**Kick-off memo: four-rotor camera drone**

Small film and survey crews want a quadcopter that one person can carry and that brings home steady pictures. We plan 300 a year.

**It must work with**
- 15 inch propellers: 4 mm pilot hole, two M3 holes 12 mm apart, hub 3.5 mm thick
- The crews' battery packs: 22.2 V, 5,000 mAh, 137 × 44 × 50 mm, 720 g, XT60 plug
- An action camera of 59 × 41 × 21 mm and 75 g
- A satellite receiver with compass, 51 mm across and 24 g, kept at least 110 mm from leads that carry motor current
- A 2.4 GHz radio link

**Targets**
- 650 mm between opposite motors; 14 N of thrust per rotor at full throttle, in all at least 1.8 times the weight
- At most 3.0 kg ready to fly; 15 minutes of hover
- Picture level in banks up to 35°; view from 20° above the horizon to straight down
- Landing gear outside a 90° wide picture, both level ahead and straight down; camera always 50 mm clear of the ground
- Without propellers it fits a case of 350 × 350 × 400 mm inside. Between flights it also lies, motors in flying position and propellers off, in a van rack bay of 750 × 600 × 320 mm
- Survives a landing on one side with three times its weight, and half that force sideways
- Outdoors, 0 to 40 °C, dry weather, dust and dewy grass

**Cost:** at most 400 euros a machine for the parts we make or have made, without motors, bought electronics, battery and camera.

**Shop and suppliers:** we are an ordinary small drone maker. We have 3D printers, saws, a lathe, milling machines, a router, a laser cutter, a press brake and an assembly bench. Outside firms cast, mould, forge, extrude, stamp, wind springs, coat metal and build circuit boards.

**Design reasoning**

**What flight and landing ask**

1. **Lift.** Four rotors at 14 N give 56 N. At the 3.0 kg limit that is 1.9 times the weight (29.4 N). My first estimate was 2.4 kg without propellers, but the pieces and leads add up to about 2.7 kg, or 2.8 kg ready to fly.
2. **Landing.** Three times 3.0 kg is about 90 N upward on one skid, with 45 N sideways. The hip stands 255 mm high and the skid 65 mm outboard of it, so the hip sees 90 × 0.065 + 45 × 0.255 = 17.3 N m.

**Getting 650 mm into a 350 mm case**

3. **Arms fold down.** Fixed arms leave a 508 mm square. Arms that swing level round the body still span 398 mm, as each reaches 261 mm from a pivot only 62 mm off the centre line. Folded down from pivots 88 mm out, they end 35 mm above the ground, within the height of the legs.
4. **Arm tube, 18 × 1 mm, 7075-T6.** At 14 N over 227 mm it bends 14 × 227³ / (3 × 71,000 × 1,936) = 0.4 mm. Its 16 mm bore carries the three motor leads. A brass liner keeps them off the pivot bolt.
5. **Thrust closes the joint.** Each tube is bonded in a milled socket, which turns in a milled fork between the body plates. Thrust presses the socket up against a bridge 8 mm from the pivot: 14 × 237 / 8 = 415 N. Two M2.5 lock screws carry only the arm's weight, three times over in a hard landing. Their heads sit in 1.2 mm deep seats, so a knock cannot fold the arm. A sprung latch would be quicker, but needs more pieces on four arms.

**A body that is cheap and light**

6. **Phenolic laminate plates.** Carbon sheet is several times stiffer, but it costs far more, so I chose 1.5 mm laminate. The radio's aerial leaves through a grommet and hangs below the body, toward the pilot. Two plates 29 mm apart make a box that is stiffer than one thick plate.
7. **Aluminium tubes.** Carbon would save 97 cm³ × 1.2 g/cm³, about 120 g. By estimate the mass limit can spare that, though hover time suffers; whether the cost limit can bear carbon is still to be worked out.
8. **Pack below, camera in front.** A pack on top would bury the electronics and crowd the compass. On a tray hung 80 mm below the body it balances the gimbal: 720 g × 20 mm behind the centre against 260 g × about 54 mm ahead leaves less than 1 mm of offset. A lid with four screws opens the body from above.

**Legs that stay out of the picture**

9. **15° splay.** With the camera looking straight down, upright legs from the same hips would put the skids 37° off the lens axis, inside the picture. Splayed, they stand 56° off.
10. **Legs fold outward to level** for the van rack. A steel sleeve drops into notches in two 2 mm laminate cheeks, 16.5 mm from the pivot. The landing moment puts 17,300 / 16.5 / 2 = 524 N on each cheek. The slot leaves 3.85 mm of the notch's side, so that is 68 MPa on 3.85 × 2 mm; phenolic laminate takes roughly 150 edgewise. A spring seats the sleeve and a thumb slide lifts it.
11. **Both plates hold the hip.** On the bottom plate alone, one of two pairs of screws 21.5 mm apart would pull with over 800 N. Posts and a slanting brace carry part of the moment to the top plate.
12. **Skid, 12 × 1 mm.** With the whole load (101 N) at one end, 128 mm beyond the tee, it sees 101 × 128 / 88 = 147 MPa; 7075-T6 yields near 500. Foam feet soften the touch.

**Holding the camera level**

13. **Two driven axes.** The drone's own heading serves as the third, which saves a motor. Roll turns ±45°; pitch goes from 30° up to 90° down.
14. **Balance before torque.** About 150 g rolls. One millimetre off the axis costs 1.5 N mm, and reaching 150°/s in 0.1 s, with the mass at a mean radius of 30 mm, about 3.5 N mm. The motors give 30 N mm. Slots in the yoke trim the balance by 1 mm each way.
15. **Four rubber balls** between two plates keep rotor vibration from the camera. Pins through them catch the gimbal if a ball lets go.

**Keeping the compass away from 56 A**

16. **A folding mast** lifts the receiver 131 mm above the underside of the body's top plate, and all motor leads run below that. A screwed cone locks it upright.
17. **Power.** 4114-size motors at 350 rpm/V draw about 14 A each at full thrust: 311 W of their 350 W. Speed controllers are rated 35 A, branch fuses 20 A and the main fuse 60 A. Main leads are 12 AWG, branches 16 and motor leads 18. The battery plug is the isolator.

**How the pieces are made**

- Routed laminate: plates, lid, panels, tray, shelf, leg cheeks, and one damper plate pattern for both places.
- Sawn: 7075 tubes and mast rod, brass liners, the two foam rests for the van. Arm tubes and struts are drilled in jigs.
- Milled 6061: arm and leg fittings, mast base, camera cradle and lens clamp, battery stops. At 1,200 a year, arm fittings do not repay a casting die.
- Turned: 6061 posts, standoffs, pitch hub, mast stem, cone and receiver seat; stainless sleeves and spring posts.
- Laser-cut and bent 2.5 mm 5052: gimbal hanger and yoke, cheaper than milling them from solid. Propeller washers are cut from the same sheet, and the pads from foam.
- Moulded: glass-filled nylon tees and foam feet, whose shapes suit simple tools.
- Made outside to our drawings: latch springs and distribution boards.
- Bought: motors, electronics, dampers, grommets, plugs, screws.

**Order of assembly**

1. Solder plugged tails to the distribution board on the bench.
2. Fit arm roots, board, shelf and current sensor to the bottom plate.
3. Bond the arms, fit their motors, thread the leads, and bolt the arms in.
4. Build the legs, grease latch and slide with PTFE, and fit the hips and braces.
5. Build and balance the gimbal, bolt it under the tray, and hang the tray.
6. Plug in the speed controllers, flight controller and receiver; tie the leads.
7. Fit panels, top plate, lid and mast.
8. Slide the pack in over the rear stop, lower it between both stops, strap it and plug it in.

For service, the lid exposes the flight and speed controllers, and the latter unplug without soldering once their lead ties are cut. The radio receiver sits behind the opening, under the top plate.

**Check against the brief**

- Propellers, pack, camera and motor spacing: met. The motor has a 4 mm shaft and two M3 threads 12 mm apart, and 15 inch discs clear each other by 460 − 381 = 79 mm. The 137 mm pack has 138 mm between its stops, the 41 × 21 mm camera a pocket of 41.4 × 22.1 mm, and opposite motors stand 2 × 325 = 650 mm apart.
- Thrust ratio: not shown yet. Full thrust would give 1.9 at the mass limit, for 1.8 asked, but needs about 0.35 N m, the motor's whole peak (0.25 rated), so only in bursts; to be tested, with a stronger motor if it falls short.
- Mass: open, as 2.8 kg with propellers is an estimate close to the 3.0 kg limit; to be weighed.
- Hover: missed by estimate. 2.8 kg with propellers asks 6.9 N of each rotor, so about 0.17 N m at 4,550 rpm, or some 80 W. With losses and electronics that is some 420 W in all, and 89 usable Wh last about 13 minutes, not 15. Any added mass shortens it further; to be tested. Fifteen minutes allow 356 W, hence about 2.8 × (356 / 420)^(2/3) = 2.5 kg. Carbon tubes save only 0.12 of these 0.3 kg, so this is a question to the buyer before release: are 13 minutes enough, or may the machine cost more to become lighter?
- Camera angles: met with the nose level, ±45° roll (35° asked), 30° up (20° asked), 90° down. In fast forward flight the nose-down angle comes off the upward view. Past 10° that leaves less than 20°; the buyer must say whether it is needed there.
- Landing gear out of the picture: met, at least 50° off axis in both views. Propeller tips do show with the camera tilted up, and in a 4:3 picture even when it is level.
- Ground clearance: met, 67 mm at the worst camera attitude, for 50 asked.
- Case: met, 301 × 304 × 349 mm in 350 × 350 × 400, with arms and mast folded, legs down.
- Van rack: met in size, 672 × 508 × 282 mm in 750 × 600 × 320, with legs level and mast folded. Without rests under the skids the drone would lie on its camera, so two foam rests, 190 mm high, go in the box; the model lacks them so far. They keep the camera 15 mm off the floor, and the drone then reaches 298 mm of the bay's 320.
- Landing: the skid, and the latch with both feet down, hold on paper; laminate, clamps and bonds are to be tested. If one foot takes everything, the strut sees 9.7 N m of twist against roughly 9 N m of clamp grip, so a 3 mm spring pin through socket and strut keeps it from turning. Even alone, the pin sees 9,700 / 22 = 441 N at each side: 147 MPa on the strut's 1 mm wall, and 173 MPa of shear in its own 0.3 mm wall. The hip is to be tested with one foot down, too.
- Leg latch: missed. It needs its grease; dry, it can hang short of the notch, and the leg may then fold on landing and tip the drone with its propellers turning. Before release it must be changed to seat without grease, and a test must show that it does so dry and dusty. The spring pulls at one end of the sleeve only, and the slide at the other end has to keep it square. A pull on both ends, with room left for the thumb, is still to be worked out; the model has the latch that needs grease.
- Compass distance: met, 131 mm for 110 asked.
- Radio range: to be tested.
- Weather: anodised and stainless parts suit dew; the blackened steel screws and pins need oil. The body is open and the motor bearings have only shields, so no rain; dust is to be tested. For 0 to 40 °C nothing is shown: hover time with a cold pack, and motor and controller heat at 40 °C, must be measured.
- Cost: not costed, so the made parts must be priced against the 400 euros before release. Laminate, aluminium tube, bent sheet and the shared damper plate serve it.

Trade-offs I accept, except the first and third, which stay open:

- The arm rings near 65 Hz, close to hover speed (4,550 rpm, 76 Hz). Propellers must be balanced, and picture shake tested; before that the tube must be resized so that the arm rings well clear of hover speed.
- Laminate is softer and weaker than carbon.
- The folded front arms pass the gimbal by an estimated 1.3 mm. Joint play and tolerances must be added up, and the gimbal moved if they use up the gap.
- Folding the arms needs a hex key.

design.py (build123d, millimetres) builds the pieces and their assembly, and ends with product, the parts list, where each made piece names the folder of its shop programs. Its other words: bodies: what moves as one, the first standing still; joins: how the copies of a body hold; joints: a tree, each at 0 in the pose drawn; stops: copies that meet at the end of a range; springs: their two ends; cables: drawn only; order: each copy with the way it comes from, and how far; show: about six seconds of the product at work; yearly: how many are made in a year; spec: the ratings, loads, sizes and flows of such a product; drives: what moves each axis; tools: tool points with their payload; balances: it walks, flies, swims or balances. Part 1 of 3:

FILE: design.py
import math

from build123d import *


# ---- Threads and clearance holes
PITCH = {2: 0.4, 2.5: 0.45, 3: 0.5, 8: 1}  # M8 is the fine thread
CLEAR = {2: 2.4, 2.5: 2.7, 3: 3.2}
CUT_CLEAR = 3.4  # for M3 in laser-cut sheet
DRILL_POINT = 118
LEAD_IN = 0.5
PLAY = 0.1  # between a socket and its cheeks
PIVOT_HOLE = 3.1
SPRING_PIN_WALL, SPRING_PIN_GRIP, KEY_PIN_D = 0.3, 0.02, 2
TIE_W, TIE_T, TIE_HEAD, TIE_HOLE = 2.5, 0.8, (4, 3), 3  # cable ties
POCKET_R = 3.2  # inside corners for a 6 mm cutter

# ---- Body
PLATE = 1.5
TOP_Z = 312
BAY = 29
ROOF_Z = TOP_Z - PLATE
FLOOR_Z = ROOF_Z - BAY
BELLY_Z = FLOOR_Z - PLATE
ARM_Z = FLOOR_Z + BAY / 2
CORNER_R, CORNER_HALF = 97, 17.5
WAIST, WAIST_HALF = 74, 36
APRON, APRON_HALF = 77, 20
EDGE_R = 1.5
HATCH_HALF, HATCH_CORNER_R, HATCH_TIP_R, TONGUE_R = 52, 55, 2, 5.5
PRESS_NUT_HOLE = 4.2
TIE_SLOT, TIE_SLOT_AT = (9, 2.2), (-64, 7)
SPARE_HOLES, SPARE_HOLE_D = [(-8, 68), (8, 68)], 3.2
FRONT_SLOT, FRONT_SLOT_Y = (7, 3), -66
NOTCH_R, NOTCH_W, NOTCH_FILLET = 77, 23, 6  # the folded arm passes through the bottom plate
MAIN_HOLE_D, MAIN_HOLE_AT = 22, (3.5, 2)  # passes the board's XT60 plug
LEAD_HOLE_D, GROMMET_WALL, GROMMET_LIP = 8, 1.5, 1.2
FEED_Y, REAR_HOLES_AT = -62, (25, 58)  # gimbal leads, aerial and sensor lead
REAR_HOLES = [(side * REAR_HOLES_AT[0], REAR_HOLES_AT[1]) for side in (-1, 1)]
PANEL_Y, PANEL_W = 72.5, 74
TAB_X, TAB_W, TAB_SLOT = 18, 6, (8, 1.7)
RELIEF_D = 2  # clears the cutter's radius beside each tab
VENT_W, VENT_PITCH, VENT_RISE, VENT_Z, VENTS = 3.4, 9.4, 14, 1, 6
SHORT_VENT_AT, SHORT_VENT_RISE = (-27.5, 5), 5
PORT_W, PORT_H, PORT_ANGLE = 24, 4, 65
DECK_HALF, EAR_R, EAR_W, DECK_SCREW = 43, 59.5, 24, 39
DECK_SLOTS_X, DECK_SLOT = (30, 36), (22, 2.5)
CHEVRONS_Y, CHEVRON_HALF, CHEVRON_RISE = (-8, -16), 16, 10
HOOK_STRIP, HOOK_STRIP_Y = (20, 78, 1.5), 3

# ---- Arms
ARM_ANGLES = (-45, 45, 135, 225)
MOTOR_R = 325
PIVOT_R = 88
FOLD = 90
TUBE_D, TUBE_WALL = 18, 1
FORK_GAP, FORK_CHEEK = 22, 2.5
FORK_HALF = FORK_GAP / 2 + FORK_CHEEK
POST_INNER, POST_OUTER, POST_Y, POST_R = -16.5, 5.5, 15.5, 2.5
ROOT_POSTS = [(x, y) for x in (POST_INNER, POST_OUTER) for y in (-POST_Y, POST_Y)]
LUG_H = 6.5
ROOT_TIE, ROOT_THREAD = 3, 7.5
LOCK_R = 11
LOCK_SEAT_D, LOCK_SEAT, LOCK_TURNS = 4.6, 1.2, 3  # a lock screw's head sinks into a seat at each end of its slot
PIVOT_SPOT_D, PIVOT_SPOT = 7, 0.8  # seats for the pivot's head and nut
BUSH_D, BUSH_BORE, BUSH_L = TUBE_D - 2 * TUBE_WALL - PLAY, 13, 3
SOCKET_HALF, SOCKET_FRONT, SOCKET_BACK = 11, 10, -5.5
SOCKET_W, SOCKET_BORE = FORK_GAP - PLAY, TUBE_D + PLAY  # room for the bond
SOCKET_LUG_R, SOCKET_THREAD = 2.7, 7.5
SOCKET_SHOULDER, TUBE_BORE = 1, TUBE_D - 2 * TUBE_WALL  # the tube is pushed home against it
TUBE_BACK = SOCKET_BACK + SOCKET_SHOULDER
LINER_D, LINER_L = 4, SOCKET_W - 0.6  # keys the tube in its socket, and keeps the leads off the pivot's thread
LINER_WALL, LINER_HOLE = (LINER_D - PIVOT_HOLE) / 2, LINER_D + PLAY
CLAMP_FRONT, CLAMP_L, CLAMP_HALF, CLAMP_R, CLAMP_GAP = -29, 13, 15, 12, 1
CLAMP_X, CLAMP_SCREW_Y = CLAMP_FRONT - CLAMP_L / 2, 12
SADDLE_EAR, CAP_EAR, CAP_SEAT, SPOT_D, SIGHT_D = 7, 7, 4, 5, 2.5
TUBE_L = MOTOR_R + CLAMP_FRONT - PIVOT_R - TUBE_BACK
MOUNT_PIN_X, MOUNT_PIN_L = MOTOR_R + CLAMP_X - PIVOT_R, CLAMP_R - TUBE_BORE / 2  # sets the motor upright on its tube
SEAT_T, SEAT_R, SEAT_HALF, SEAT_SHOULDER = 2, 24, 20, 15
NECK_X, NECK_T = -20, 3.5
TAPER_L = -CLAMP_FRONT - SEAT_SHOULDER
SEAT_HOLE_D, SEAT_SLOTS, SEAT_SLOT_IN, SEAT_SLOT_OUT = 10, 8, 8, 12.5
RIM_HOLES, RIM_HOLE_D = (26, 33.6), 2.5
LEAD_SLOT = (6, 21)
SEAT_Z = -CLAMP_GAP / 2

# ---- Rotor motors, 4114 size
BELL_R, BELL_LOW, BELL_RIM, BELL_WALL, BELL_TOP = 24, 5.5, 22, 1.2, 28.5
HUB_R, HUB_LOW, HUB_TOP, DOME_T = 10, 24.5, 29.5, 1.8
WINDOWS, WINDOW_IN, SPOKE_W = 6, 11.5, 4.5
BELL_SEAMS, SEAM = (8.5, 19.5), (0.3, 0.5)
BASE_R, BASE_FOOT_R, BASE_H, MOTOR_PCD = 23, 19.5, 4.8, 25  # four M3 on a 25 mm circle
SHAFT_D, SHAFT_TOP = 4, 35.5
STEM_D, STEM_TOP, BEARING_D, BEARING_W, BEARING_RING = 13, 24, 9, 4, 5.6
BEARINGS_Z = (2, STEM_TOP - BEARING_W)
CLIP_D, CLIP_GROOVE, CLIP_T = 5.5, 3.2, 0.6
SLOTS, CORE_R, CORE_YOKE_R, CORE_Z, CORE_H, TOOTH_W = 24, 20.5, 11, 7, 13, 1.6
COIL_IN, COIL_OUT, COIL_W, COIL_END = 11.3, 19.3, (2.7, 4.5), 1.8
POLES, MAGNET_R, MAGNET_W = 22, 20.9, 4.8
PROP_SCREWS, WASHER_D = 12, 20  # T-Motor propeller seat: 4 mm pilot, two M3 holes 12 apart
PROP_BOSS, PROP_SPACER_D = 3.5, 5
ROTOR_ANGLES = (0, 0, 70, 0)

# ---- Landing gear
SPLAY, LEG_FOLD = 15, 75
FOOT_D, FOOT_L, FOOT_END, FOOT_R = 28, 32, 7, 6
FOOT_GROOVES, GROOVE_W, GROOVE_DEPTH = (8, 17), 2.4, 1.5
LEG_L, HIP_X = 250, 72
HIP_Z = FOOT_D / 2 + LEG_L * math.cos(math.radians(SPLAY))
HIP_DROP = BELLY_Z - HIP_Z
STRUT_D, SKID_D, SKID_L = 22, 12, 290
FOOT_BORE = SKID_D + PLAY  # room for the bond
LEG_GAP, CHEEK_T = 26, 2
RIBS_X, RIB_W, RIB_SCREW_Z, BRACKET_WEB, BRACKET_Y = (-20.5, 1), 6, 13, 3, 9
BRACKET_THREAD, CHEEK_THREAD = 5.5, 5
BRACE_TAB, BRACE_WEB, BRACE_FOOT, BRACE_RUN = 2.5, 5.8, 10.5, 6
POST_L = BAY - BRACE_TAB
CHEEK_R, CHEEK_OUT, CHEEK_TOP, CHEEK_STEP = 26, 7, (-24, 4.5), (7, 3)
CHEEK_WINDOWS = [(-9.5, 16.5, 10), (-4, 7, 4.5), (-15, 7, 4.5), (1.5, -10, 4)]
LEG_LOCK_R = 20.5
LATCH_TRAVEL = 4  # the depth of the notch at each end of the cheeks' slots
LATCH_R = LEG_LOCK_R - LATCH_TRAVEL
HIP_PIN_D, HIP_PIN_HOLE, HIP_SLOT_W = 5, 5.1, 5.3
KNUCKLE_R, LOCK_LUG_R, LEG_SOCKET_R, LEG_SOCKET_W = 5, 5, 13, LEG_GAP - PLAY
STRUT_TOP, LEG_SOCKET_END, STRUT_BORE = -9, -30, STRUT_D + PLAY
STRUT_PIN_Z = -12  # in the socket's closed end, above the jaw; the same pin as in the tee
PINCH_AT, PINCH_EAR, PINCH_SEAT, PINCH_BORE = (-15, -25), -19.5, 5, 6
SLIT, SLIT_SAW_D, SLIT_SAW_AT = 2, 40, (-26, -27)
JAW_SLOT_W, JAW_SLOT_END = 4.5, (3, -17)  # parts the jaw under the pinch screw's head from the socket's closed end
LIGHT_HOLE_AT, LIGHT_HOLE_D = (-8.3, -2), 7
LINK_W, LINK_T = 9, 3
LATCH_PLAY = 0.2  # between the sliding latch and each cheek
LATCH_SLEEVE_L = LEG_GAP + 2 * (CHEEK_T + LATCH_PLAY)
PIVOT_SLEEVE_L = LEG_GAP + 2 * (CHEEK_T + PLAY) + LINK_T + 2 * PLAY
SPRING_D, SPRING_WIRE, SPRING_COILS = 5.6, 0.6, 12
SPRING_POST_D, SPRING_POST_L, SPRING_FLANGE_D, SPRING_FLANGE = SPRING_D - 2 * SPRING_WIRE, 6.6, 7, 0.8
SPRING_HOOK = SPRING_D - SPRING_WIRE
SPRING_L, SPRING_FREE = LATCH_R + SPRING_HOOK, SPRING_COILS * SPRING_WIRE + 2 * SPRING_HOOK  # with the hooks; 3 N in the notch, 6 N when released
TEE_WALL, TEE_TOP, TEE_SEAT, TEE_HALF = 2, 34, 13, 17
TEE_PIN_Z, TEE_PIN_D, TEE_PIN_L = 23, 3, 30
TEE_STRUT_BORE, TEE_SKID_BORE = STRUT_D + 2 * PLAY, SKID_D + 2 * PLAY  # room for the bond
TEE_DRAFT, TEE_BLEND = 0.5, 1
STRUT_L = LEG_L + STRUT_TOP - TEE_SEAT

# ---- Tray and battery
STANDOFF_D, STANDOFF_L = 5, 80
STANDOFF_THREAD = 6
STUD_L, STUD_IN_POST = 10, 4.5
STANDOFFS = [(x, y) for x in (-37, 37) for y in (-68, 32)]
TRAY_Z = BELLY_Z - STANDOFF_L
TRAY, TRAY_Y, TRAY_R = (88, 114), -18, 6
BATTERY, BATTERY_Y, BATTERY_R = (44, 137, 50), 20, 3
STRAP_SPAN, STRAP_W, STRAP_T, STRAP_SLOT = 64, 20, 1.2, (21, 3)
STRAPS_Y = [BATTERY_Y + side * STRAP_SPAN / 2 for side in (-1, 1)]
PAD = (40, 135, 2)
STOP, STOP_SCREWS, STOP_GAP = (30, 6, 7), 20, 0.5  # one at each end of the pack
STOPS_Y = [BATTERY_Y + side * (BATTERY[1] / 2 + STOP_GAP + STOP[1] / 2) for side in (-1, 1)]
TAIL_W, TAIL_END = 60, STOPS_Y[1] + STOP[1]  # the tray runs on under the whole pack
STRAP_X = BATTERY[0] / 2 + STRAP_T / 2

# ---- Mast
MAST_AT = (29, -30)
MAST_FOOT, MAST_FOOT_T, MAST_SCREW_R = (26, 6.4), 2, 10
MAST_BLOCK, MAST_BLOCK_H, MAST_BLOCK_R = 12, 14, 3
CONE_D, CONE_H, CONE_COLLAR = (11, 6.5), 17, 6
MAST_FOLD, MAST_PIVOT_H, CONE_TURNS = 90, 10, 4
STEM_THREAD, STEM_END, STEM_TIP, STEM_TIP_D = 8, 11, -3, 5  # the mast's stem, from its pivot
CONE_THREAD, CONE_BORE = 8, 4.3
ROD_D = 4
ROD_BORE, ROD_IN_STEM, ROD_IN_SEAT = ROD_D + PLAY, 7.5, 4
PUCK_Z, PUCK_D, PUCK_H = 442, 51, 12
PUCK_SEAT_D, PUCK_SEAT_T, PUCK_BOSS_D, PUCK_SEAT_H = 22, 2, 8, 7
CONE_Z, MAST_PIVOT_Z = TOP_Z + PLATE + MAST_BLOCK_H, TOP_Z + PLATE + MAST_PIVOT_H
ROD_Z = MAST_PIVOT_Z + STEM_END - ROD_IN_STEM
ROD_L = PUCK_Z - PUCK_SEAT_H + ROD_IN_SEAT - ROD_Z
SLEEVE_Z, SLEEVE_L, SLEEVE_T, SLEEVE_ANGLE = 397, 20, 0.6, 25

# ---- Electronics
VOLTS = 22.2  # six cells
STACK, BOARD, BOARD_T, BOARD_R = 45, 54, 1.6, 3  # 45 mm stack pattern
SPACER_D, LOW_SPACER, HIGH_SPACER = 6, 3, 8
BOARD_Z = FLOOR_Z + LOW_SPACER
SHELF_Z = BOARD_Z + BOARD_T + HIGH_SPACER
SHELF, SHELF_ARM_W = (34, 44), 9
MAIN_PADS, MAIN_PAD_HOLE = [(-1, 0), (8, 0)], 3
BRANCH_PADS, BRANCH_PAD_HOLE = [(-16, -23.5), (-10.5, -23.5)], 1.7
OUTLETS, OUTLET_H = [(23, 7), (-23, -7)], 6  # 5 V and 12 V sockets
CONTROLLER, TAPE_T = (32, 42, 12), 2
ESC, ESC_AT, ESC_TAPE = (28, 18, 7), (17, -39), (26, 16)
PHASE_PLUG, PHASE_PITCH = (8, 11, 5), 3  # MR30
BRANCH_PLUG, BRANCH_PITCH = (7, 10, 5), 5  # XT30
LEAD_TIE_X, LEAD_TIE_W = ESC[0] / 2 + PHASE_PLUG[0] + PLAY + TIE_W / 2, 8  # right behind the phase plug, which it keeps in
RECEIVER, RECEIVER_AT = (36, 16, 9), (0, 62)
SENSOR, SENSOR_AT = (24, 36, 14), (0, 51)
SENSOR_EARS, SENSOR_EAR_W, SENSOR_EAR_T = 34, 7, 2.5
MAIN_PLUG = (15.5, 14, 8)  # XT60
PLUG_DEPTH, PLUG_GRIP = 6, 0.02

# ---- Gimbal
ROLL, TILT = 12, -12
GIMBAL_AT = (4, -63, 117)  # the lens is on the centre line, and the whole swing passes between the folded front arms
DAMPERS, DAMPER_Y = (43, 50), -55
DAMPER_D, DAMPER_H, DAMPER_LIP_D, DAMPER_LIP = 17, 13, 12, 1.8
DAMPER_NECK, DAMPER_BORE = 8, 5
DAMPER_EAR_R, DAMPER_WEB = 9.5, (60, 24)
GUARD_D, GUARD_HEAD_D, GUARD_HEAD, GUARD_GAP, GUARD_STUD = 3, 11, 0.8, 2, 3  # anti-drop pins through the dampers
GUARD_L = DAMPER_H + 2 * (PLATE + DAMPER_LIP) + GUARD_GAP
GIMBAL_BOLTS, LEAD_HOLES = (50, 14), 36
UPPER_Z = TRAY_Z - PLATE - LOW_SPACER - PLATE
LOWER_Z = UPPER_Z - DAMPER_H - PLATE
SHEET, BEND_R = 2.5, 2.5
CAN_D, CAN_L, CAN_PCD = 24, 17, 18.5
OUTPUT_D, OUTPUT_L, OUTPUT_PCD, OUTPUT_HOLE = 11, 5.5, 7, 12.5
CAN_THREAD, OUTPUT_THREAD = 5, 8
CAN_PAD_D = 26
ROLL_FACE, PITCH_FACE = 37, 27
HANGER_W, HANGER_FLANGE, HANGER_BOLTS, HANGER_BOLT_Y = 20, 17, 11, 25
HANGER_H = LOWER_Z - GIMBAL_AT[2]
YOKE_W, YOKE_CRANK, YOKE_PAD_D = 12, 10, 15
YOKE_TRIM, YOKE_LEADS = 2, 1.5  # slots to trim the roll balance; the leads' room on the yoke's edge
CAMERA, CAMERA_X, CAMERA_R, FACE_T = (59, 21, 41), -19, 3.2, 1.5  # GoPro Hero 3; it balances the pitch motor about the roll axis
LENS_AT, LENS_D, LENS_L = (CAMERA_X + 15, 4), 21, 8
SCREEN_AT, SCREEN, BUTTON_AT, BUTTON_D = (CAMERA_X - 16, 8), (13, 14), (CAMERA_X - 17, -10), 10
CRADLE_START, CRADLE_WALL, CRADLE_SIDE, CRADLE_LIP = CAMERA_X + 6, 2, 4, 2.5
CRADLE_END = CAMERA_X + CAMERA[0] / 2
CRADLE_SINK, CRADLE_SINK_D = 2.2, 4.2
CAMERA_PAD, CAMERA_PAD_X, CAMERA_PAD_GAP = (18, 32, 1.5), CAMERA_X + 18, 1  # foam, squeezed by a third
PITCH_HUB_D, PITCH_HUB_L = 12, PITCH_FACE - OUTPUT_L - CRADLE_END - CRADLE_SIDE
CRADLE_WINDOW = (-12, 17.5)
LENS_SCREWS = [(CRADLE_END + CRADLE_SIDE / 2, z) for z in (-7.5, 13.5)]
LENS_THREAD, LENS_PLATE, HOOD_D, HOOD_H = 4.5, 2.5, 25, 6
GIMBAL_BOARD, GIMBAL_BOARD_Y = (22, 28, 6), -66
IMU, IMU_X = (14, 3, 12), CAMERA_PAD_X
IMU_Y = CAMERA[1] / 2 + CRADLE_LIP + IMU[1] / 2

MIN_Z = (Align.CENTER, Align.CENTER, Align.MIN)
MAX_Z = (Align.CENTER, Align.CENTER, Align.MAX)
QUARTERS = (0, 90, 180, 270)


def turned(point, angle):
    """A point turned about the z axis."""
    c, s = math.cos(math.radians(angle)), math.sin(math.radians(angle))
    return (point[0] * c - point[1] * s, point[0] * s + point[1] * c, *point[2:])


def circle_of(diameter, count, start=0):
    return [turned((diameter / 2, 0), start + 360 * k / count) for k in range(count)]


def corners_of(width, depth):
    return [(x * width / 2, y * depth / 2) for x in (-1, 1) for y in (-1, 1)]


def drill_depth(size, thread):
    """Full diameter of the tap drill runs three pitches past the thread."""
    return thread + 3 * PITCH[size]


def point_of(diameter):
    return diameter / 2 / math.tan(math.radians(DRILL_POINT / 2))


ROOT_SCREWS = [turned((PIVOT_R + x, y), a) for a in ARM_ANGLES for x, y in ROOT_POSTS]
INNER_RIB_SCREWS, SIDE_POSTS = (corners_of(2 * (HIP_X + x), 2 * BRACKET_Y) for x in RIBS_X)
DECK_SCREWS = corners_of(2 * DECK_SCREW, 2 * DECK_SCREW)
STACK_SCREWS = corners_of(STACK, STACK)
MAST_SCREWS = circle_of(2 * MAST_SCREW_R, 4)
CAN_SCREWS, OUTPUT_SCREWS = circle_of(CAN_PCD, 4, 45), circle_of(OUTPUT_PCD, 3)
MOTOR_SCREWS = circle_of(MOTOR_PCD, 4, 45)
TRAY_BOLTS = [(x, y + DAMPER_Y) for x, y in corners_of(*GIMBAL_BOLTS)]
HANGER_SCREWS = [(x * HANGER_BOLTS / 2, HANGER_BOLT_Y) for x in (-1, 1)]
STOP_HOLES = [(side * STOP_SCREWS / 2, 0) for side in (-1, 1)]
STOP_BOLTS = [(x, y) for y in STOPS_Y for x, _ in STOP_HOLES]
SENSOR_SCREWS = [(SENSOR_AT[0] + side * SENSOR_EARS / 2, SENSOR_AT[1]) for side in (-1, 1)]
LEAD_TIE_HOLES = [turned((ESC_AT[0] + LEAD_TIE_X, ESC_AT[1] + side * (LEAD_TIE_W + TIE_T) / 2), a) for a in QUARTERS for side in (-1, 1)]
LOCK_SEATS = [turned((0, -LOCK_R), -angle) for angle in (0, FOLD)]


class TappedHole(BasePartObject):
    """A blind thread below the workplane, with its tap drill and the drill's point."""

    def __init__(self, size, thread):
        core, depth = size - PITCH[size], drill_depth(size, thread)
        outline = [(0, 0), (size / 2, 0), (size / 2, -thread), (core / 2, -thread), (core / 2, -depth), (0, -depth - point_of(core))]
        section = Face(Wire.make_polygon([(r, 0, z) for r, z in outline]))
        super().__init__(Solid.revolve(section, 360, Axis.Z), mode=Mode.SUBTRACT)


def side_plane(y):
    """A workplane across y that faces away from the middle."""
    return Plane((0, y, 0), x_dir=(1, 0, 0), z_dir=(0, math.copysign(1, y), 0))


# ======== Laminate plates

def body_outline():
    side = [(APRON, APRON_HALF), (WAIST, APRON_HALF + APRON - WAIST), (WAIST, WAIST_HALF), turned((CORNER_R, -CORNER_HALF), 45)]
    quarter = side + [(y, x) for x, y in reversed(side)]
    with BuildSketch() as outline:
        Polygon(*[turned(p, a) for a in QUARTERS for p in quarter], align=None)
        fillet(outline.vertices(), EDGE_R)
        with PolarLocations(0, 2, angular_range=180), Locations(*corners_of(2 * TAB_X, 2 * PANEL_Y)):
            SlotOverall(*TAB_SLOT, mode=Mode.SUBTRACT)
        with Locations(*ROOT_SCREWS):
            Circle(CLEAR[2.5] / 2, mode=Mode.SUBTRACT)
        with Locations(*SIDE_POSTS):
            Circle(CLEAR[3] / 2, mode=Mode.SUBTRACT)
    return outline.sketch


def make_top_plate():
    outline = body_outline()
    with BuildSketch() as hatch:
        Rectangle(2 * HATCH_HALF, 2 * HATCH_HALF)
        with PolarLocations(HATCH_CORNER_R, 4, 45):
            Rectangle(EAR_W, EAR_W, align=(Align.MIN, Align.CENTER), mode=Mode.SUBTRACT)
        with Locations(*DECK_SCREWS):
            Circle(TONGUE_R, mode=Mode.SUBTRACT)
        tips = hatch.vertices().filter_by(lambda v: math.isclose(max(abs(v.X), abs(v.Y)), HATCH_HALF))
        others = hatch.vertices() - tips
        fillet(tips, HATCH_TIP_R)
        fillet([hatch.vertices().sort_by_distance(corner)[0] for corner in others], EDGE_R)
    with BuildPart() as plate:
        extrude(outline, PLATE)
        extrude(hatch.sketch, PLATE, mode=Mode.SUBTRACT)
        with BuildSketch():
            with Locations(*DECK_SCREWS):
                Circle(PRESS_NUT_HOLE / 2)
            with Locations(*SPARE_HOLES):
                Circle(SPARE_HOLE_D / 2)
            with Locations((0, FRONT_SLOT_Y)):
                SlotOverall(*FRONT_SLOT)
            for side in (-1, 1):
                with Locations((TIE_SLOT_AT[0], side * TIE_SLOT_AT[1])):
                    SlotOverall(*TIE_SLOT, rotation=-45 * side)
        extrude(amount=PLATE, mode=Mode.SUBTRACT)
    return plate.part


def make_bottom_plate():
    outline = body_outline()
    with BuildPart() as plate:
        extrude(outline, PLATE)
        with BuildSketch():
            with PolarLocations(NOTCH_R, 4, 45):
                RectangleRounded(2 * NOTCH_W, NOTCH_W, NOTCH_FILLET, align=(Align.MIN, Align.CENTER))
            with Locations(*STANDOFFS, *INNER_RIB_SCREWS, *STACK_SCREWS):
                Circle(CLEAR[3] / 2)
            with Locations(*SENSOR_SCREWS):
                Circle(CLEAR[2.5] / 2)
            with Locations(*LEAD_TIE_HOLES):
                Circle(TIE_HOLE / 2)
            with Locations(MAIN_HOLE_AT):
                Circle(MAIN_HOLE_D / 2)
            with Locations((0, FEED_Y), *REAR_HOLES):
                Circle(LEAD_HOLE_D / 2)
        extrude(amount=PLATE, mode=Mode.SUBTRACT)
    return plate.part


def make_deck():
    with BuildPart() as deck:
        with BuildSketch() as outline:
            Rectangle(2 * DECK_HALF, 2 * DECK_HALF)
            Rectangle(2 * EAR_R, 2 * EAR_R, rotation=45, mode=Mode.INTERSECT)
            for angle in (45, -45):
                Rectangle(2 * EAR_R, EAR_W, rotation=angle)
            fillet(outline.vertices(), EDGE_R)
        extrude(amount=PLATE)
        with BuildSketch():
            with Locations(*[(side * x, 0) for x in DECK_SLOTS_X for side in (-1, 1)]):
                SlotOverall(*DECK_SLOT, rotation=90)
            for y in CHEVRONS_Y:
                for side in (-1, 1):
                    with Locations((side * CHEVRON_HALF / 2, y + CHEVRON_RISE / 2)):
                        SlotCenterPoint((0, 0), (side * CHEVRON_HALF / 2, CHEVRON_RISE / 2), DECK_SLOT[1])
            with Locations(*DECK_SCREWS):
                Circle(CLEAR[3] / 2)
            with Locations(MAST_AT), Locations(*MAST_SCREWS):
                Circle(CLEAR[2.5] / 2)
        extrude(amount=PLATE, mode=Mode.SUBTRACT)
    return deck.part


def make_panel():
    with BuildPart() as panel:
        with BuildSketch() as outline:
            Rectangle(PANEL_W, BAY)
            with GridLocations(2 * TAB_X, 0, 2, 1):
                Rectangle(TAB_W, BAY + 2 * PLATE)
            with GridLocations(2 * TAB_X, BAY, 2, 2), GridLocations(TAB_W + RELIEF_D, 0, 2, 1):
                Circle(RELIEF_D / 2, mode=Mode.SUBTRACT)
            with Locations((0, -BAY / 2)):
                Trapezoid(PORT_W, PORT_H, PORT_ANGLE, align=(Align.CENTER, Align.MIN), mode=Mode.SUBTRACT)
            fillet(outline.vertices().filter_by(lambda v: math.isclose(v.Y, PORT_H - BAY / 2)), EDGE_R)
        extrude(amount=PLATE)
        with BuildSketch():
            with Locations((0, VENT_Z)):
                with GridLocations(VENT_PITCH, 0, VENTS, 1):
                    SlotCenterToCenter(VENT_RISE * math.sqrt(2), VENT_W, rotation=45)
                with Locations(SHORT_VENT_AT, turned(SHORT_VENT_AT, 180)):
                    SlotCenterToCenter(SHORT_VENT_RISE * math.sqrt(2), VENT_W, rotation=45)
        extrude(amount=PLATE, mode=Mode.SUBTRACT)
    return panel.part


def make_tray():
    with BuildPart() as tray:
        with BuildSketch() as outline:
            with Locations((0, TRAY_Y)):
                Rectangle(*TRAY)
            Rectangle(TAIL_W, TAIL_END, align=(Align.CENTER, Align.MIN))
            fillet(outline.vertices(), TRAY_R)
        extrude(amount=PLATE)
        with BuildSketch():
            with Locations(*STANDOFFS, *TRAY_BOLTS, *STOP_BOLTS):
                Circle(CLEAR[3] / 2)
            with Locations(*[(side * STRAP_X, y) for side in (-1, 1) for y in STRAPS_Y]):
                SlotOverall(*STRAP_SLOT, rotation=90)
            with Locations((0, FEED_Y)):
                Circle(LEAD_HOLE_D / 2)
        extrude(amount=PLATE, mode=Mode.SUBTRACT)
    return tray.part


def make_shelf():  # carries the flight controller over the distribution board
    with BuildPart() as shelf:
        with BuildSketch() as outline:
            Rectangle(*SHELF)
            for angle in (45, -45):
                SlotCenterToCenter(STACK * math.sqrt(2), SHELF_ARM_W, rotation=angle)
            fillet(outline.vertices().filter_by(lambda v: max(abs(v.X), abs(v.Y)) < STACK / 2), EDGE_R)
            with Locations(*STACK_SCREWS):
                Circle(CLEAR[3] / 2, mode=Mode.SUBTRACT)
        extrude(amount=PLATE)
    return shelf.part


def make_leg_cheek():
    high, low = CHEEK_STEP
    with BuildPart() as cheek:
        with BuildSketch() as outline:
            with BuildLine():
                Polyline((0, -CHEEK_R), (CHEEK_OUT, -CHEEK_R), (CHEEK_OUT, low), (CHEEK_TOP[1], high), (CHEEK_TOP[1], HIP_DROP),
                         (CHEEK_TOP[0], HIP_DROP), (CHEEK_TOP[0], high), (-CHEEK_R, low), (-CHEEK_R, 0))
                CenterArc((0, 0), CHEEK_R, 180, 90)
            make_face()
            fillet(outline.vertices().filter_by(lambda v: v.X > 0 or v.Y > 0), EDGE_R)
        extrude(amount=CHEEK_T)
        with BuildSketch():
            Circle(HIP_PIN_HOLE / 2)
            SlotArc(Edge.make_circle(LEG_LOCK_R, start_angle=180 + SPLAY, end_angle=180 + SPLAY + LEG_FOLD), HIP_SLOT_W)
            for angle in (SPLAY, SPLAY + LEG_FOLD):  # the latch's notches, leg down and leg folded
                with Locations(turned((LATCH_TRAVEL / 2 - LEG_LOCK_R, 0), angle)):
                    SlotCenterToCenter(LATCH_TRAVEL, HIP_PIN_HOLE, rotation=angle)
            with Locations(*[(x, RIB_SCREW_Z) for x in RIBS_X]):
                Circle(CLEAR[2.5] / 2)
            for x, z, diameter in CHEEK_WINDOWS:
                with Locations((x, z)):
                    Circle(diameter / 2)
        extrude(amount=CHEEK_T, mode=Mode.SUBTRACT)
    return cheek.part


def make_damper_plate():
    with BuildPart() as plate:
        with BuildSketch() as outline:
            Rectangle(*DAMPERS)
            Rectangle(*DAMPER_WEB)
            with GridLocations(*DAMPERS, 2, 2):
                Circle(DAMPER_EAR_R)
            fillet(outline.vertices().filter_by(lambda v: abs(v.X) <= DAMPER_WEB[0] / 2), EDGE_R)
        extrude(amount=PLATE)
        with BuildSketch():
            with GridLocations(*DAMPERS, 2, 2):
                Circle(DAMPER_NECK / 2)
            with GridLocations(*GIMBAL_BOLTS, 2, 2):
                Circle(PRESS_NUT_HOLE / 2)
            with Locations((GIMBAL_AT[0], GIMBAL_AT[1] - DAMPER_Y)), Locations(*HANGER_SCREWS):
                Circle(CLEAR[3] / 2)
            with Locations((-LEAD_HOLES / 2, 0), (LEAD_HOLES / 2, 0), (0, FEED_Y - DAMPER_Y)):
                Circle(LEAD_HOLE_D / 2)
        extrude(amount=PLATE, mode=Mode.SUBTRACT)
    return plate.part


# ======== Tubes

def tube(diameter, wall, length):
    with BuildPart() as part:
        with BuildSketch():
            Circle(diameter / 2)
            Circle(diameter / 2 - wall, mode=Mode.SUBTRACT)
        extrude(amount=length)
    return part.part


def make_arm_tube():
    with BuildPart() as arm:
        with BuildSketch(Plane.YZ.offset(TUBE_BACK)):
            Circle(TUBE_D / 2)
            Circle(TUBE_BORE / 2, mode=Mode.SUBTRACT)
        extrude(amount=TUBE_L)
        with Locations(Plane.XZ):
            Hole(LINER_HOLE / 2)
        with Locations((MOUNT_PIN_X, 0, 0)):
            Cylinder((KEY_PIN_D + PLAY) / 2, TUBE_D, align=MAX_Z, mode=Mode.SUBTRACT)
    return arm.part


def make_pivot_liner():
    return tube(LINER_D, LINER_WALL, LINER_L)


def make_strut():
    with BuildPart() as strut:
        with BuildSketch():
            Circle(STRUT_D / 2)
            Circle(STRUT_D / 2 - TUBE_WALL, mode=Mode.SUBTRACT)
        extrude(amount=STRUT_L)
        with Locations(Plane.YZ), Locations((0, TEE_PIN_Z - TEE_SEAT), (0, STRUT_L + STRUT_PIN_Z - STRUT_TOP)):
            Hole((TEE_PIN_D + PLAY) / 2)
    return strut.part


def make_skid():
    return tube(SKID_D, TUBE_WALL, SKID_L)


def make_mast_rod():
    with BuildPart() as rod:
        Cylinder(ROD_D / 2, ROD_L, align=MIN_Z)
    return rod.part


# ======== Arm fittings; the origin of root and socket is the pivot, x runs along the arm

def make_arm_root():
    back, front = POST_INNER + POST_R, POST_OUTER - POST_R
    with BuildPart() as root:
        with BuildSketch():
            with Locations(((POST_INNER + POST_OUTER) / 2, 0)):
                RectangleRounded(POST_OUTER - POST_INNER + 2 * POST_R, 2 * (POST_Y + POST_R), POST_R)
        extrude(amount=BAY / 2, both=True)
        # The fork's gap leaves a bridge in front, which is the arm's stop, and a tie behind
        with BuildSketch(Plane.XY.offset(ROOT_TIE - BAY / 2)), Locations((front, 0)):
            RectangleRounded(BAY, FORK_GAP, POCKET_R, align=(Align.MAX, Align.CENTER))
        extrude(amount=BAY, mode=Mode.SUBTRACT)
        with BuildSketch(Plane.XY.offset(SOCKET_HALF)), Locations((back, 0)):
            RectangleRounded(BAY, FORK_GAP, POCKET_R, align=(Align.MIN, Align.CENTER))
        extrude(amount=-BAY, mode=Mode.SUBTRACT)
        # Each cheek is thinned between its post and its lugs
        for side in (-1, 1):
            with BuildSketch(side_plane(side * FORK_HALF)):
                with Locations((back, 0)):
                    Rectangle(front - back, BAY, align=(Align.MIN, Align.CENTER))
                    Rectangle(BAY, BAY - 2 * LUG_H, align=(Align.MIN, Align.CENTER))
            extrude(amount=POST_Y, mode=Mode.SUBTRACT)
        with BuildSketch(Plane.XZ):
            Circle(PIVOT_HOLE / 2)
            SlotArc(Edge.make_circle(LOCK_R, start_angle=270 - FOLD, end_angle=270), CLEAR[2.5])
        extrude(amount=FORK_HALF, both=True, mode=Mode.SUBTRACT)
        with Locations(side_plane(-FORK_HALF), side_plane(FORK_HALF)):
            Cylinder(PIVOT_SPOT_D / 2, PIVOT_SPOT, align=MAX_Z, mode=Mode.SUBTRACT)
        with Locations(*[Pos(x, 0, z) * side_plane(side * FORK_HALF).location for x, z in LOCK_SEATS for side in (-1, 1)]):
            Cylinder(LOCK_SEAT_D / 2, LOCK_SEAT, align=MAX_Z, mode=Mode.SUBTRACT)
        with Locations(Pos(Z=BAY / 2), Pos(Z=-BAY / 2) * Rot(X=180)), Locations(*ROOT_POSTS):
            TappedHole(2.5, ROOT_THREAD)
    return root.part


def make_arm_socket():
    with BuildPart() as socket:
        with BuildSketch(Plane.XZ):
            Circle(SOCKET_HALF)
            with Locations((SOCKET_BACK, 0)):
                Rectangle(SOCKET_FRONT - SOCKET_BACK, 2 * SOCKET_HALF, align=(Align.MIN, Align.CENTER), mode=Mode.INTERSECT)
            Rectangle(SOCKET_FRONT, SOCKET_HALF, align=Align.MIN)
            lug = [turned((SOCKET_LUG_R, 0), a) for a in (210, 270, 290)]
            with BuildLine():
                keel = ThreePointArc(*[(x, z - LOCK_R) for x, z in lug])
                Polyline(keel @ 1, (SOCKET_FRONT, -SOCKET_HALF), (SOCKET_FRONT, 0), (SOCKET_BACK, 0), (SOCKET_BACK, 1 - SOCKET_HALF), keel @ 0)
            make_face()
        extrude(amount=SOCKET_W / 2, both=True)
        with Locations(Plane.YZ.offset(SOCKET_FRONT)):
            CounterSinkHole(SOCKET_BORE / 2, SOCKET_BORE / 2 + LEAD_IN, SOCKET_FRONT - TUBE_BACK, 90)
            Hole(TUBE_BORE / 2)
        with Locations(Plane.XZ):
            Hole(LINER_HOLE / 2)
        with Locations(*[Pos(Z=-LOCK_R) * side_plane(side * SOCKET_W / 2).location for side in (-1, 1)]):
            TappedHole(2.5, SOCKET_THREAD)
    return socket.part


def saddle(ear, way):
    """Half of a tube clamp, seen along the tube; way is 1 above it and -1 below."""
    with BuildSketch(Plane.YZ.offset(CLAMP_FRONT)) as half:
        Circle(CLAMP_R)
        RectangleRounded(2 * CLAMP_HALF, 2 * ear, 1)
        fillet(half.vertices().filter_by(lambda v: 1 < abs(v.X) < CLAMP_R and abs(v.Y) > 1), POCKET_R)
        Circle(TUBE_D / 2, mode=Mode.SUBTRACT)
        with Locations((0, way * (CLAMP_GAP / 2 + CLAMP_R))):
            Rectangle(4 * CLAMP_R, 2 * CLAMP_R, mode=Mode.INTERSECT)
    return half.sketch


def seat_outline():
    """The motor seat with its neck and clamp, seen from above."""
    nose = math.sqrt(SEAT_R ** 2 - SEAT_HALF ** 2)
    flank = [(nose, SEAT_HALF), (-SEAT_SHOULDER, SEAT_HALF), (NECK_X, CLAMP_HALF), (CLAMP_FRONT - CLAMP_L, CLAMP_HALF)]
    with BuildSketch(Plane.XY.offset(SEAT_Z)) as seat:
        with BuildLine():
            Polyline(*flank, *[(x, -y) for x, y in reversed(flank)])
            ThreePointArc((nose, -SEAT_HALF), (SEAT_R, 0), (nose, SEAT_HALF))
        make_face()
        fillet(seat.vertices().filter_by(lambda v: v.X > CLAMP_FRONT), 4.5)
    return seat.sketch


def lead_slot():
    with BuildSketch() as slot, Locations((CLAMP_FRONT, 0)):
        RectangleRounded(*LEAD_SLOT, 2, align=(Align.MIN, Align.CENTER))
    return slot.sketch


def make_motor_mount():
    """The origin is where the motor's axis meets the tube's."""
    seat, slot, lower = seat_outline(), lead_slot(), saddle(SADDLE_EAR, -1)
    with BuildPart() as mount:
        extrude(seat, NECK_T, dir=(0, 0, -1))
        split(bisect_by=Plane.YZ.offset(CLAMP_FRONT))
        with BuildSketch(Plane.XZ), Locations((0, SEAT_Z)):  # the neck tapers to the seat
            Polygon((CLAMP_FRONT, -NECK_T), (SEAT_R, -NECK_T), (SEAT_R, -SEAT_T), (CLAMP_FRONT + TAPER_L, -SEAT_T), align=None)
        extrude(amount=SEAT_R, both=True, mode=Mode.SUBTRACT)
        extrude(lower, CLAMP_L, dir=(-1, 0, 0))
        with BuildSketch():
            Circle(SEAT_HOLE_D / 2)
            with PolarLocations((SEAT_SLOT_IN + SEAT_SLOT_OUT) / 2, SEAT_SLOTS):  # bolt circles 16 to 25
                SlotCenterToCenter(SEAT_SLOT_OUT - SEAT_SLOT_IN, CLEAR[3])
            with GridLocations(*RIM_HOLES, 2, 2):
                Circle(RIM_HOLE_D / 2)
            add(slot)
            with Locations((CLAMP_X, 0)), GridLocations(0, 2 * CLAMP_SCREW_Y, 1, 2):
                Circle(2.5 / 2)
            with Locations((CLAMP_X, 0)):
                Circle(KEY_PIN_D / 2)
        extrude(amount=-CLAMP_R, mode=Mode.SUBTRACT)
    return mount.part


def make_mount_cap():
    upper = saddle(CAP_EAR, 1)
    with BuildPart() as cap:
        extrude(upper, CLAMP_L, dir=(-1, 0, 0))
        with Locations((CLAMP_X, 0, CLAMP_R)):
            Hole(SIGHT_D / 2)
            with GridLocations(0, 2 * CLAMP_SCREW_Y, 1, 2):
                Hole(CLEAR[2.5] / 2)
        with BuildSketch(Plane.XY.offset(CAP_SEAT)):
            with Locations((CLAMP_X, 0)), GridLocations(0, 2 * CLAMP_SCREW_Y + SPOT_D, 1, 2):
                SlotCenterToCenter(SPOT_D, SPOT_D, rotation=90)
        extrude(amount=CLAMP_R, mode=Mode.SUBTRACT)
    return cap.part


def make_propeller_washer():
    """Stowed on the hub. For flight the two spacers come off, and the propeller's boss goes under it; the screws keep 4 mm of thread either way."""
    with BuildPart() as washer:
        with BuildSketch():
            Circle(WASHER_D / 2)
            Circle(SHAFT_D / 2 + 2 * PLAY, mode=Mode.SUBTRACT)
            with GridLocations(PROP_SCREWS, 0, 2, 1):
                Circle(CUT_CLEAR / 2, mode=Mode.SUBTRACT)
        extrude(amount=SHEET)
    return washer.part


# ======== Landing gear; the origin of bracket and socket is the pivot, x points outward

def make_leg_bracket():
    with BuildPart() as bracket:
        with BuildSketch(Plane.XZ) as profile:
            with Locations((sum(RIBS_X) / 2, HIP_DROP)):
                Rectangle(RIBS_X[1] - RIBS_X[0], BRACKET_WEB, align=(Align.CENTER, Align.MAX))
            with Locations(*[(x, RIB_SCREW_Z) for x in RIBS_X]):
                Rectangle(RIB_W, HIP_DROP - RIB_SCREW_Z, align=(Align.CENTER, Align.MIN))
                Circle(RIB_W / 2)
            fillet(profile.vertices().group_by(Axis.Y)[-2], POCKET_R)
        extrude(amount=LEG_GAP / 2, both=True)
        with Locations(*[(x, y, HIP_DROP) for x in RIBS_X for y in (-BRACKET_Y, BRACKET_Y)]):
            TappedHole(3, BRACKET_THREAD)
        with Locations(*[Pos(x, 0, RIB_SCREW_Z) * side_plane(side * LEG_GAP / 2).location for x in RIBS_X for side in (-1, 1)]):
            TappedHole(2.5, CHEEK_THREAD)
    return bracket.part


def make_hip_brace():  # closes bracket and side posts to a triangle, so that both plates take the leg's moment
    inner, outer = RIBS_X
    toe = inner + BRACE_FOOT
    under = [(inner - RIB_W / 2, 0), (toe, 0), (toe + BRACE_RUN, POST_L), (outer + RIB_W / 2, POST_L)]
    heel = toe + BRACE_RUN * BRACE_TAB / POST_L - BRACE_WEB
    over = [(outer + RIB_W / 2, BAY), (heel + BRACE_RUN, BAY), (heel, BRACE_TAB), (inner - RIB_W / 2, BRACE_TAB)]
    with BuildPart() as brace:
        with BuildSketch(Plane.XZ) as profile:
            Polygon(*under, *over, align=None)
            fillet([profile.vertices().sort_by_distance((*corner, 0))[0] for corner in (under[2], over[2])], POCKET_R)
        extrude(amount=LEG_GAP / 2, both=True)
        with Locations(*[(x, y, 0) for x in RIBS_X for y in (-BRACKET_Y, BRACKET_Y)]):
            Hole(CLEAR[3] / 2)
    return brace.part


def leg_socket_profile():
    with BuildSketch(Plane.XZ) as profile:
        with BuildLine():
            knuckle = CenterArc((0, 0), KNUCKLE_R, 40, 50)
            lug = CenterArc((-LEG_LOCK_R, 0), LOCK_LUG_R, 90, 103)
            Line(knuckle @ 1, lug @ 0)
            Polyline(lug @ 1, (PINCH_EAR, PINCH_AT[1]), (PINCH_EAR, LEG_SOCKET_END), (LEG_SOCKET_R, LEG_SOCKET_END), (LEG_SOCKET_R, STRUT_TOP + 1), knuckle @ 0)
        make_face()
    return profile.sketch


def latch_guide():
    with BuildSketch(Plane.XZ) as guide, Locations((LATCH_TRAVEL / 2 - LEG_LOCK_R, 0)):
        SlotCenterToCenter(LATCH_TRAVEL, HIP_PIN_HOLE)
    return guide.sketch


def jaw_slot():
    with BuildSketch(Plane.XZ) as slot, Locations(JAW_SLOT_END), Locations((-LEG_GAP / 2, 0)):
        SlotCenterToCenter(LEG_GAP, JAW_SLOT_W)
    return slot.sketch


def make_leg_socket():
    profile, guide, slot = leg_socket_profile(), latch_guide(), jaw_slot()
    with BuildPart() as socket:
        extrude(profile, LEG_SOCKET_W / 2, both=True)
        with BuildSketch(Plane.XY.offset(LEG_SOCKET_END)):
            Rectangle(LEG_GAP, LEG_GAP, align=(Align.MIN, Align.CENTER))
            Circle(LEG_SOCKET_R, mode=Mode.SUBTRACT)
        extrude(amount=2 * LEG_GAP, mode=Mode.SUBTRACT)
        with Locations(Pos(Z=LEG_SOCKET_END) * Rot(X=180)):
            CounterSinkHole(STRUT_BORE / 2, STRUT_BORE / 2 + LEAD_IN, STRUT_TOP - LEG_SOCKET_END, 90)
        with Locations(Plane.YZ), Locations((0, STRUT_PIN_Z)):
            Hole(TEE_PIN_D / 2)
        extrude(guide, LEG_GAP, both=True, mode=Mode.SUBTRACT)
        with BuildSketch(Plane.XZ):
            Circle(HIP_PIN_HOLE / 2)
            with Locations(LIGHT_HOLE_AT):
                Circle(LIGHT_HOLE_D / 2)
            with Locations(PINCH_AT):
                Circle(3 / 2)
        extrude(amount=LEG_GAP, both=True, mode=Mode.SUBTRACT)
        # The pinch screw, tightened to 0.5 N m, draws the jaw onto the strut; the slit stays open
        with Locations(Pos(PINCH_AT[0], 0, PINCH_AT[1]) * side_plane(-LEG_SOCKET_W / 2).location):
            CounterBoreHole(CLEAR[3] / 2, PINCH_BORE / 2, LEG_SOCKET_W / 2 - PINCH_SEAT, LEG_SOCKET_W / 2)
        with Locations(Plane.XZ), Locations(SLIT_SAW_AT):
            Cylinder(SLIT_SAW_D / 2, SLIT, mode=Mode.SUBTRACT)
        extrude(slot, LEG_GAP, dir=(0, -1, 0), mode=Mode.SUBTRACT)
    return socket.part


def make_lock_link():
    """The latch's thumb slide: it carries the lock screw, and slides on the pivot's sleeve.
    Both its faces, its slot and the latch sleeve are fitted with PTFE grease."""
    with BuildPart() as link:
        with BuildSketch():
            with Locations((LATCH_TRAVEL - LEG_LOCK_R / 2, 0)):
                SlotCenterToCenter(LEG_LOCK_R, LINK_W)
            with Locations((LATCH_TRAVEL / 2, 0)):
                SlotCenterToCenter(LATCH_TRAVEL, HIP_SLOT_W, mode=Mode.SUBTRACT)
            with Locations((-LATCH_R, 0)):
                Circle(PIVOT_HOLE / 2, mode=Mode.SUBTRACT)
        extrude(amount=LINK_T)
    return link.part


def make_latch_sleeve():  # drops into the notches of both cheeks
    return tube(HIP_PIN_D, (HIP_PIN_D - PIVOT_HOLE) / 2, LATCH_SLEEVE_L)


def make_pivot_sleeve():  # takes the nut's pull, so that leg and latch stay free
    return tube(HIP_PIN_D, (HIP_PIN_D - PIVOT_HOLE) / 2, PIVOT_SLEEVE_L)


def make_spring_post():
    with BuildPart() as post:
        Cylinder(SPRING_FLANGE_D / 2, SPRING_FLANGE, align=MIN_Z)
        Cylinder(SPRING_POST_D / 2, SPRING_POST_L, align=MIN_Z)
        Hole(PIVOT_HOLE / 2)
    return post.part


def make_latch_spring():
    with BuildPart() as spring:
        with BuildSketch(Plane.XY.offset(SPRING_HOOK)):
            Circle(SPRING_D / 2)
            Circle(SPRING_D / 2 - SPRING_WIRE, mode=Mode.SUBTRACT)
        extrude(amount=SPRING_L - 2 * SPRING_HOOK)
        with BuildSketch(Plane.XZ), Locations((0, SPRING_L / 2)):
            SlotOverall(SPRING_L, SPRING_D - PLAY, rotation=90)
            SlotOverall(SPRING_L - SPRING_WIRE, SPRING_POST_D, rotation=90, mode=Mode.SUBTRACT)
        extrude(amount=SPRING_WIRE / 2, both=True)
    return spring.part


def tee_outside():
    """A tee before it is hollowed. The origin is on the skid's axis; the strut stands along z."""
    strut, skid = STRUT_D / 2 + TEE_WALL, SKID_D / 2 + TEE_WALL
    with BuildPart() as tee:
        with BuildSketch(Plane.XZ):
            Polygon((0, 1), (skid - LEAD_IN, 1), (strut, TEE_SEAT - 1), (strut, TEE_TOP), (0, TEE_TOP), align=None)
        revolve(axis=Axis.Z)
        with Locations(Plane.XZ):
            Cylinder(skid, 2 * TEE_HALF)
        fillet(tee.edges().filter_by(GeomType.BSPLINE), TEE_BLEND)
    return tee.part

def tee_socket():
    """The room for the strut, with its shoulder and the cored cone below."""
    bore = TEE_STRUT_BORE / 2
    mouth = bore + (TEE_TOP - TEE_SEAT) * math.tan(math.radians(TEE_DRAFT))
    with BuildPart() as room:
        with BuildSketch(Plane.XZ):
            Polygon((0, 0), (SKID_D / 2 - 1, 0), (bore - 1.5, TEE_SEAT), (bore, TEE_SEAT), (mouth, TEE_TOP - LEAD_IN), (mouth + LEAD_IN, TEE_TOP), (0, TEE_TOP), align=None)
        revolve(axis=Axis.Z)
    return room.part


def tee_bore():
    """Half of the room for the skid, which widens from the middle toward z."""
    with BuildPart() as room:
        with BuildSketch():
            Circle(TEE_SKID_BORE / 2)
        extrude(amount=TEE_HALF, taper=-TEE_DRAFT)
    return room.part


def make_tee():
    outside, socket, bore = tee_outside(), tee_socket(), tee_bore()
    with BuildPart() as tee:
        add(outside)
        add(socket, mode=Mode.SUBTRACT)
        with Locations(Rot(X=90), Rot(X=-90)):
            add(bore, mode=Mode.SUBTRACT)
        with Locations(Plane.YZ), Locations((0, TEE_PIN_Z)):
            Hole(TEE_PIN_D / 2)
    return tee.part


def foot_outside():
    with BuildPart() as foot:
        with BuildSketch(Plane.XZ) as section:
            Rectangle(FOOT_D / 2, FOOT_L, align=Align.MIN)
            rim = section.vertices().group_by(Axis.X)[-1].sort_by(Axis.Y)
            fillet(rim[-1], FOOT_R)
            fillet(section.vertices().group_by(Axis.Y)[0].sort_by(Axis.X)[-1], FOOT_R / 2)
            with Locations(*[(FOOT_D / 2, z) for z in FOOT_GROOVES]):
                SlotOverall(2 * GROOVE_DEPTH, GROOVE_W, mode=Mode.SUBTRACT)
        revolve(axis=Axis.Z)
    return foot.part


def make_foot():
    outside = foot_outside()
    with BuildPart() as foot:
        add(outside)
        Cylinder(FOOT_BORE / 2, FOOT_L - FOOT_END, align=MIN_Z, mode=Mode.SUBTRACT)
    return foot.part


# ======== Standoffs, mast and battery stops

def standoff_of(length):
    with BuildPart() as standoff:
        Cylinder(STANDOFF_D / 2, length, align=MIN_Z)
        with Locations(Pos(Z=length), Rot(X=180)):
            TappedHole(3, STANDOFF_THREAD)
    return standoff.part


def make_tray_standoff():
    return standoff_of(STANDOFF_L)


def make_side_post():
    return standoff_of(POST_L)


def mast_slot():
    width = STEM_THREAD + PLAY
    with BuildSketch(Plane.XY.offset(MAST_PIVOT_H - width / 2)) as slot, Locations((0, MAST_BLOCK / 2)):
        SlotCenterToCenter(MAST_BLOCK, width, rotation=90)
    return slot.sketch


def make_mast_base():
    slot = mast_slot()
    with BuildPart() as base:
        with BuildSketch() as foot:
            RectangleRounded(MAST_BLOCK + 2, MAST_BLOCK + 2, MAST_BLOCK_R + 1)
            for angle in (0, 90):
                SlotOverall(*MAST_FOOT, rotation=angle)
            with Locations(*MAST_SCREWS):
                Circle(CLEAR[2.5] / 2, mode=Mode.SUBTRACT)
        extrude(amount=MAST_FOOT_T)
        with BuildSketch():
            RectangleRounded(MAST_BLOCK, MAST_BLOCK, MAST_BLOCK_R)
        extrude(amount=MAST_BLOCK_H)
        # The stem stands against the closed end of this slot, and folds back onto its floor
        extrude(slot, MAST_BLOCK_H, mode=Mode.SUBTRACT)
        with Locations(Plane.YZ), Locations((0, MAST_PIVOT_H)):
            Hole(KEY_PIN_D / 2)
    return base.part


def make_mast_stem():  # hinges in the base, holds the bonded rod, and has the cone's thread
    with BuildPart() as stem:
        with BuildSketch(Plane.XZ):
            Polygon((0, STEM_TIP), (STEM_TIP_D / 2, STEM_TIP), (STEM_THREAD / 2, 0), (STEM_THREAD / 2, STEM_END - PITCH[STEM_THREAD]),
                    (STEM_THREAD / 2 - PITCH[STEM_THREAD], STEM_END), (ROD_BORE / 2, STEM_END), (ROD_BORE / 2, STEM_END - ROD_IN_STEM),
                    (0, STEM_END - ROD_IN_STEM - point_of(ROD_BORE)), align=None)
        revolve(axis=Axis.Z)
        with Locations(Plane.YZ):
            Hole((KEY_PIN_D + PLAY) / 2)
    return stem.part


def make_mast_cone():
    """Screwed down on the base, it locks the mast upright."""
    with BuildPart() as cone:
        with BuildSketch(Plane.XZ):
            Polygon((CONE_BORE / 2, 0), (MAST_BLOCK / 2, 0), (MAST_BLOCK / 2, CONE_COLLAR), (CONE_D[0] / 2, CONE_COLLAR),
                    (CONE_D[1] / 2, CONE_H), (CONE_BORE / 2, CONE_H), align=None)
        revolve(axis=Axis.Z)
        with Locations(Rot(X=180)):
            TappedHole(STEM_THREAD, CONE_THREAD)
    return cone.part


def make_battery_stop():
    with BuildPart() as stop:
        with BuildSketch():
            SlotOverall(*STOP[:2])
            with Locations(*STOP_HOLES):
                Circle(3 / 2, mode=Mode.SUBTRACT)
        extrude(amount=STOP[2])
    return stop.part


def make_puck_seat():
    with BuildPart() as seat:
        with BuildSketch(Plane.XZ):
            Polygon((ROD_BORE / 2, 0), (PUCK_BOSS_D / 2, 0), (PUCK_BOSS_D / 2, PUCK_SEAT_H - PUCK_SEAT_T), (PUCK_SEAT_D / 2, PUCK_SEAT_H - PUCK_SEAT_T),
                    (PUCK_SEAT_D / 2, PUCK_SEAT_H), (0, PUCK_SEAT_H), (0, ROD_IN_SEAT + point_of(ROD_BORE)), (ROD_BORE / 2, ROD_IN_SEAT), align=None)
        revolve(axis=Axis.Z)
    return seat.part


# ======== Gimbal; the origin is where roll and pitch axes cross, the camera looks toward -y

def motor_pad(plane):
    """The round seat of a gimbal motor, and its holes."""
    with BuildSketch(plane) as pad:
        Circle(CAN_PAD_D / 2)
    with BuildSketch(plane) as holes:
        Circle(OUTPUT_HOLE / 2)
        with Locations(*CAN_SCREWS):
            Circle(CLEAR[2] / 2)
    return pad.sketch, holes.sketch


def make_hanger():
    pad, holes = motor_pad(Plane.XZ.offset(-ROLL_FACE))
    tip, inside, under = ROLL_FACE - HANGER_FLANGE, ROLL_FACE - SHEET, HANGER_H - SHEET
    with BuildPart() as hanger:
        with BuildSketch(Plane.YZ) as section:
            Polygon((inside, 0), (ROLL_FACE, 0), (ROLL_FACE, HANGER_H), (tip, HANGER_H), (tip, under), (inside, under), align=None)
            fillet(section.vertices().sort_by_distance((ROLL_FACE, HANGER_H, 0))[0], BEND_R + SHEET)
            fillet(section.vertices().sort_by_distance((inside, under, 0))[0], BEND_R)
        extrude(amount=HANGER_W / 2, both=True)
        extrude(pad, SHEET)
        extrude(holes, SHEET, mode=Mode.SUBTRACT)
        with Locations(*[(x, y, HANGER_H) for x, y in HANGER_SCREWS]):
            Hole(CUT_CLEAR / 2, SHEET)
    return hanger.part


def make_yoke():
    pad, holes = motor_pad(Plane.YZ.offset(PITCH_FACE - SHEET))
    back, slant = ROLL_FACE - OUTPUT_L, SHEET * math.tan(math.radians(45 / 2))
    outer = [(PITCH_FACE, back - YOKE_CRANK), (PITCH_FACE - YOKE_CRANK, back)]
    inner = [(PITCH_FACE - YOKE_CRANK - slant, back - SHEET), (PITCH_FACE - SHEET, back - YOKE_CRANK - slant)]
    with BuildPart() as yoke:
        with BuildSketch() as section:
            Polygon((PITCH_FACE, 0), *outer, (0, back), (0, back - SHEET), *inner, (PITCH_FACE - SHEET, 0), align=None)
            for corners, radius in ((outer, BEND_R + SHEET), (inner, BEND_R)):
                fillet([section.vertices().sort_by_distance((*p, 0))[0] for p in corners], radius)
        extrude(amount=YOKE_W / 2, both=True)
        extrude(pad, SHEET)
        extrude(holes, SHEET, mode=Mode.SUBTRACT)
        with BuildSketch(Plane.XZ.offset(-back)):
            Circle(YOKE_PAD_D / 2)
        extrude(amount=SHEET)
        with BuildSketch(Plane.XZ.offset(-back)), Locations(*OUTPUT_SCREWS):
            SlotCenterToCenter(YOKE_TRIM, CLEAR[2])
        extrude(amount=SHEET, mode=Mode.SUBTRACT)
    return yoke.part


def make_pitch_hub():
    """Stands between the pitch motor's output and the cradle."""
    with BuildPart() as hub:
        Cylinder(PITCH_HUB_D / 2, PITCH_HUB_L, align=MIN_Z)
        with Locations(*OUTPUT_SCREWS):
            Hole(CLEAR[2] / 2)
    return hub.part


def camera_pocket():
    """The camera's section with play, and room for the pad behind it."""
    with BuildSketch(Plane.YZ.offset(CRADLE_START)) as pocket, Locations(((CAMERA_PAD_GAP - PLAY) / 2, 0)):
        RectangleRounded(CAMERA[1] + PLAY + CAMERA_PAD_GAP, CAMERA[2] + 4 * PLAY, CAMERA_R)
    return pocket.sketch


def make_cradle():
    pocket, (low, high) = camera_pocket(), CRADLE_WINDOW
    with BuildPart() as cradle:
        with BuildSketch(Plane.YZ.offset(CRADLE_START)):
            RectangleRounded(CAMERA[1] + 2 * CRADLE_LIP, CAMERA[2] + 2 * CRADLE_WALL, CAMERA_R + 1)
        extrude(amount=CRADLE_END + CRADLE_SIDE - CRADLE_START)
        extrude(pocket, CRADLE_END - CRADLE_START, mode=Mode.SUBTRACT)
        with Locations((0, -CAMERA[1] / 2, low)):
            Box(2 * CAMERA[0], CRADLE_LIP, high - low, align=(Align.CENTER, Align.MAX, Align.MIN), mode=Mode.SUBTRACT)
        with Locations(Plane((CRADLE_END, 0, 0), x_dir=(0, 1, 0), z_dir=(-1, 0, 0))), Locations(*OUTPUT_SCREWS):
            CounterBoreHole(CLEAR[2] / 2, CRADLE_SINK_D / 2, CRADLE_SINK)
        with Locations(Plane.XZ.offset(CAMERA[1] / 2)), Locations(*LENS_SCREWS):
            TappedHole(2, LENS_THREAD)
    return cradle.part
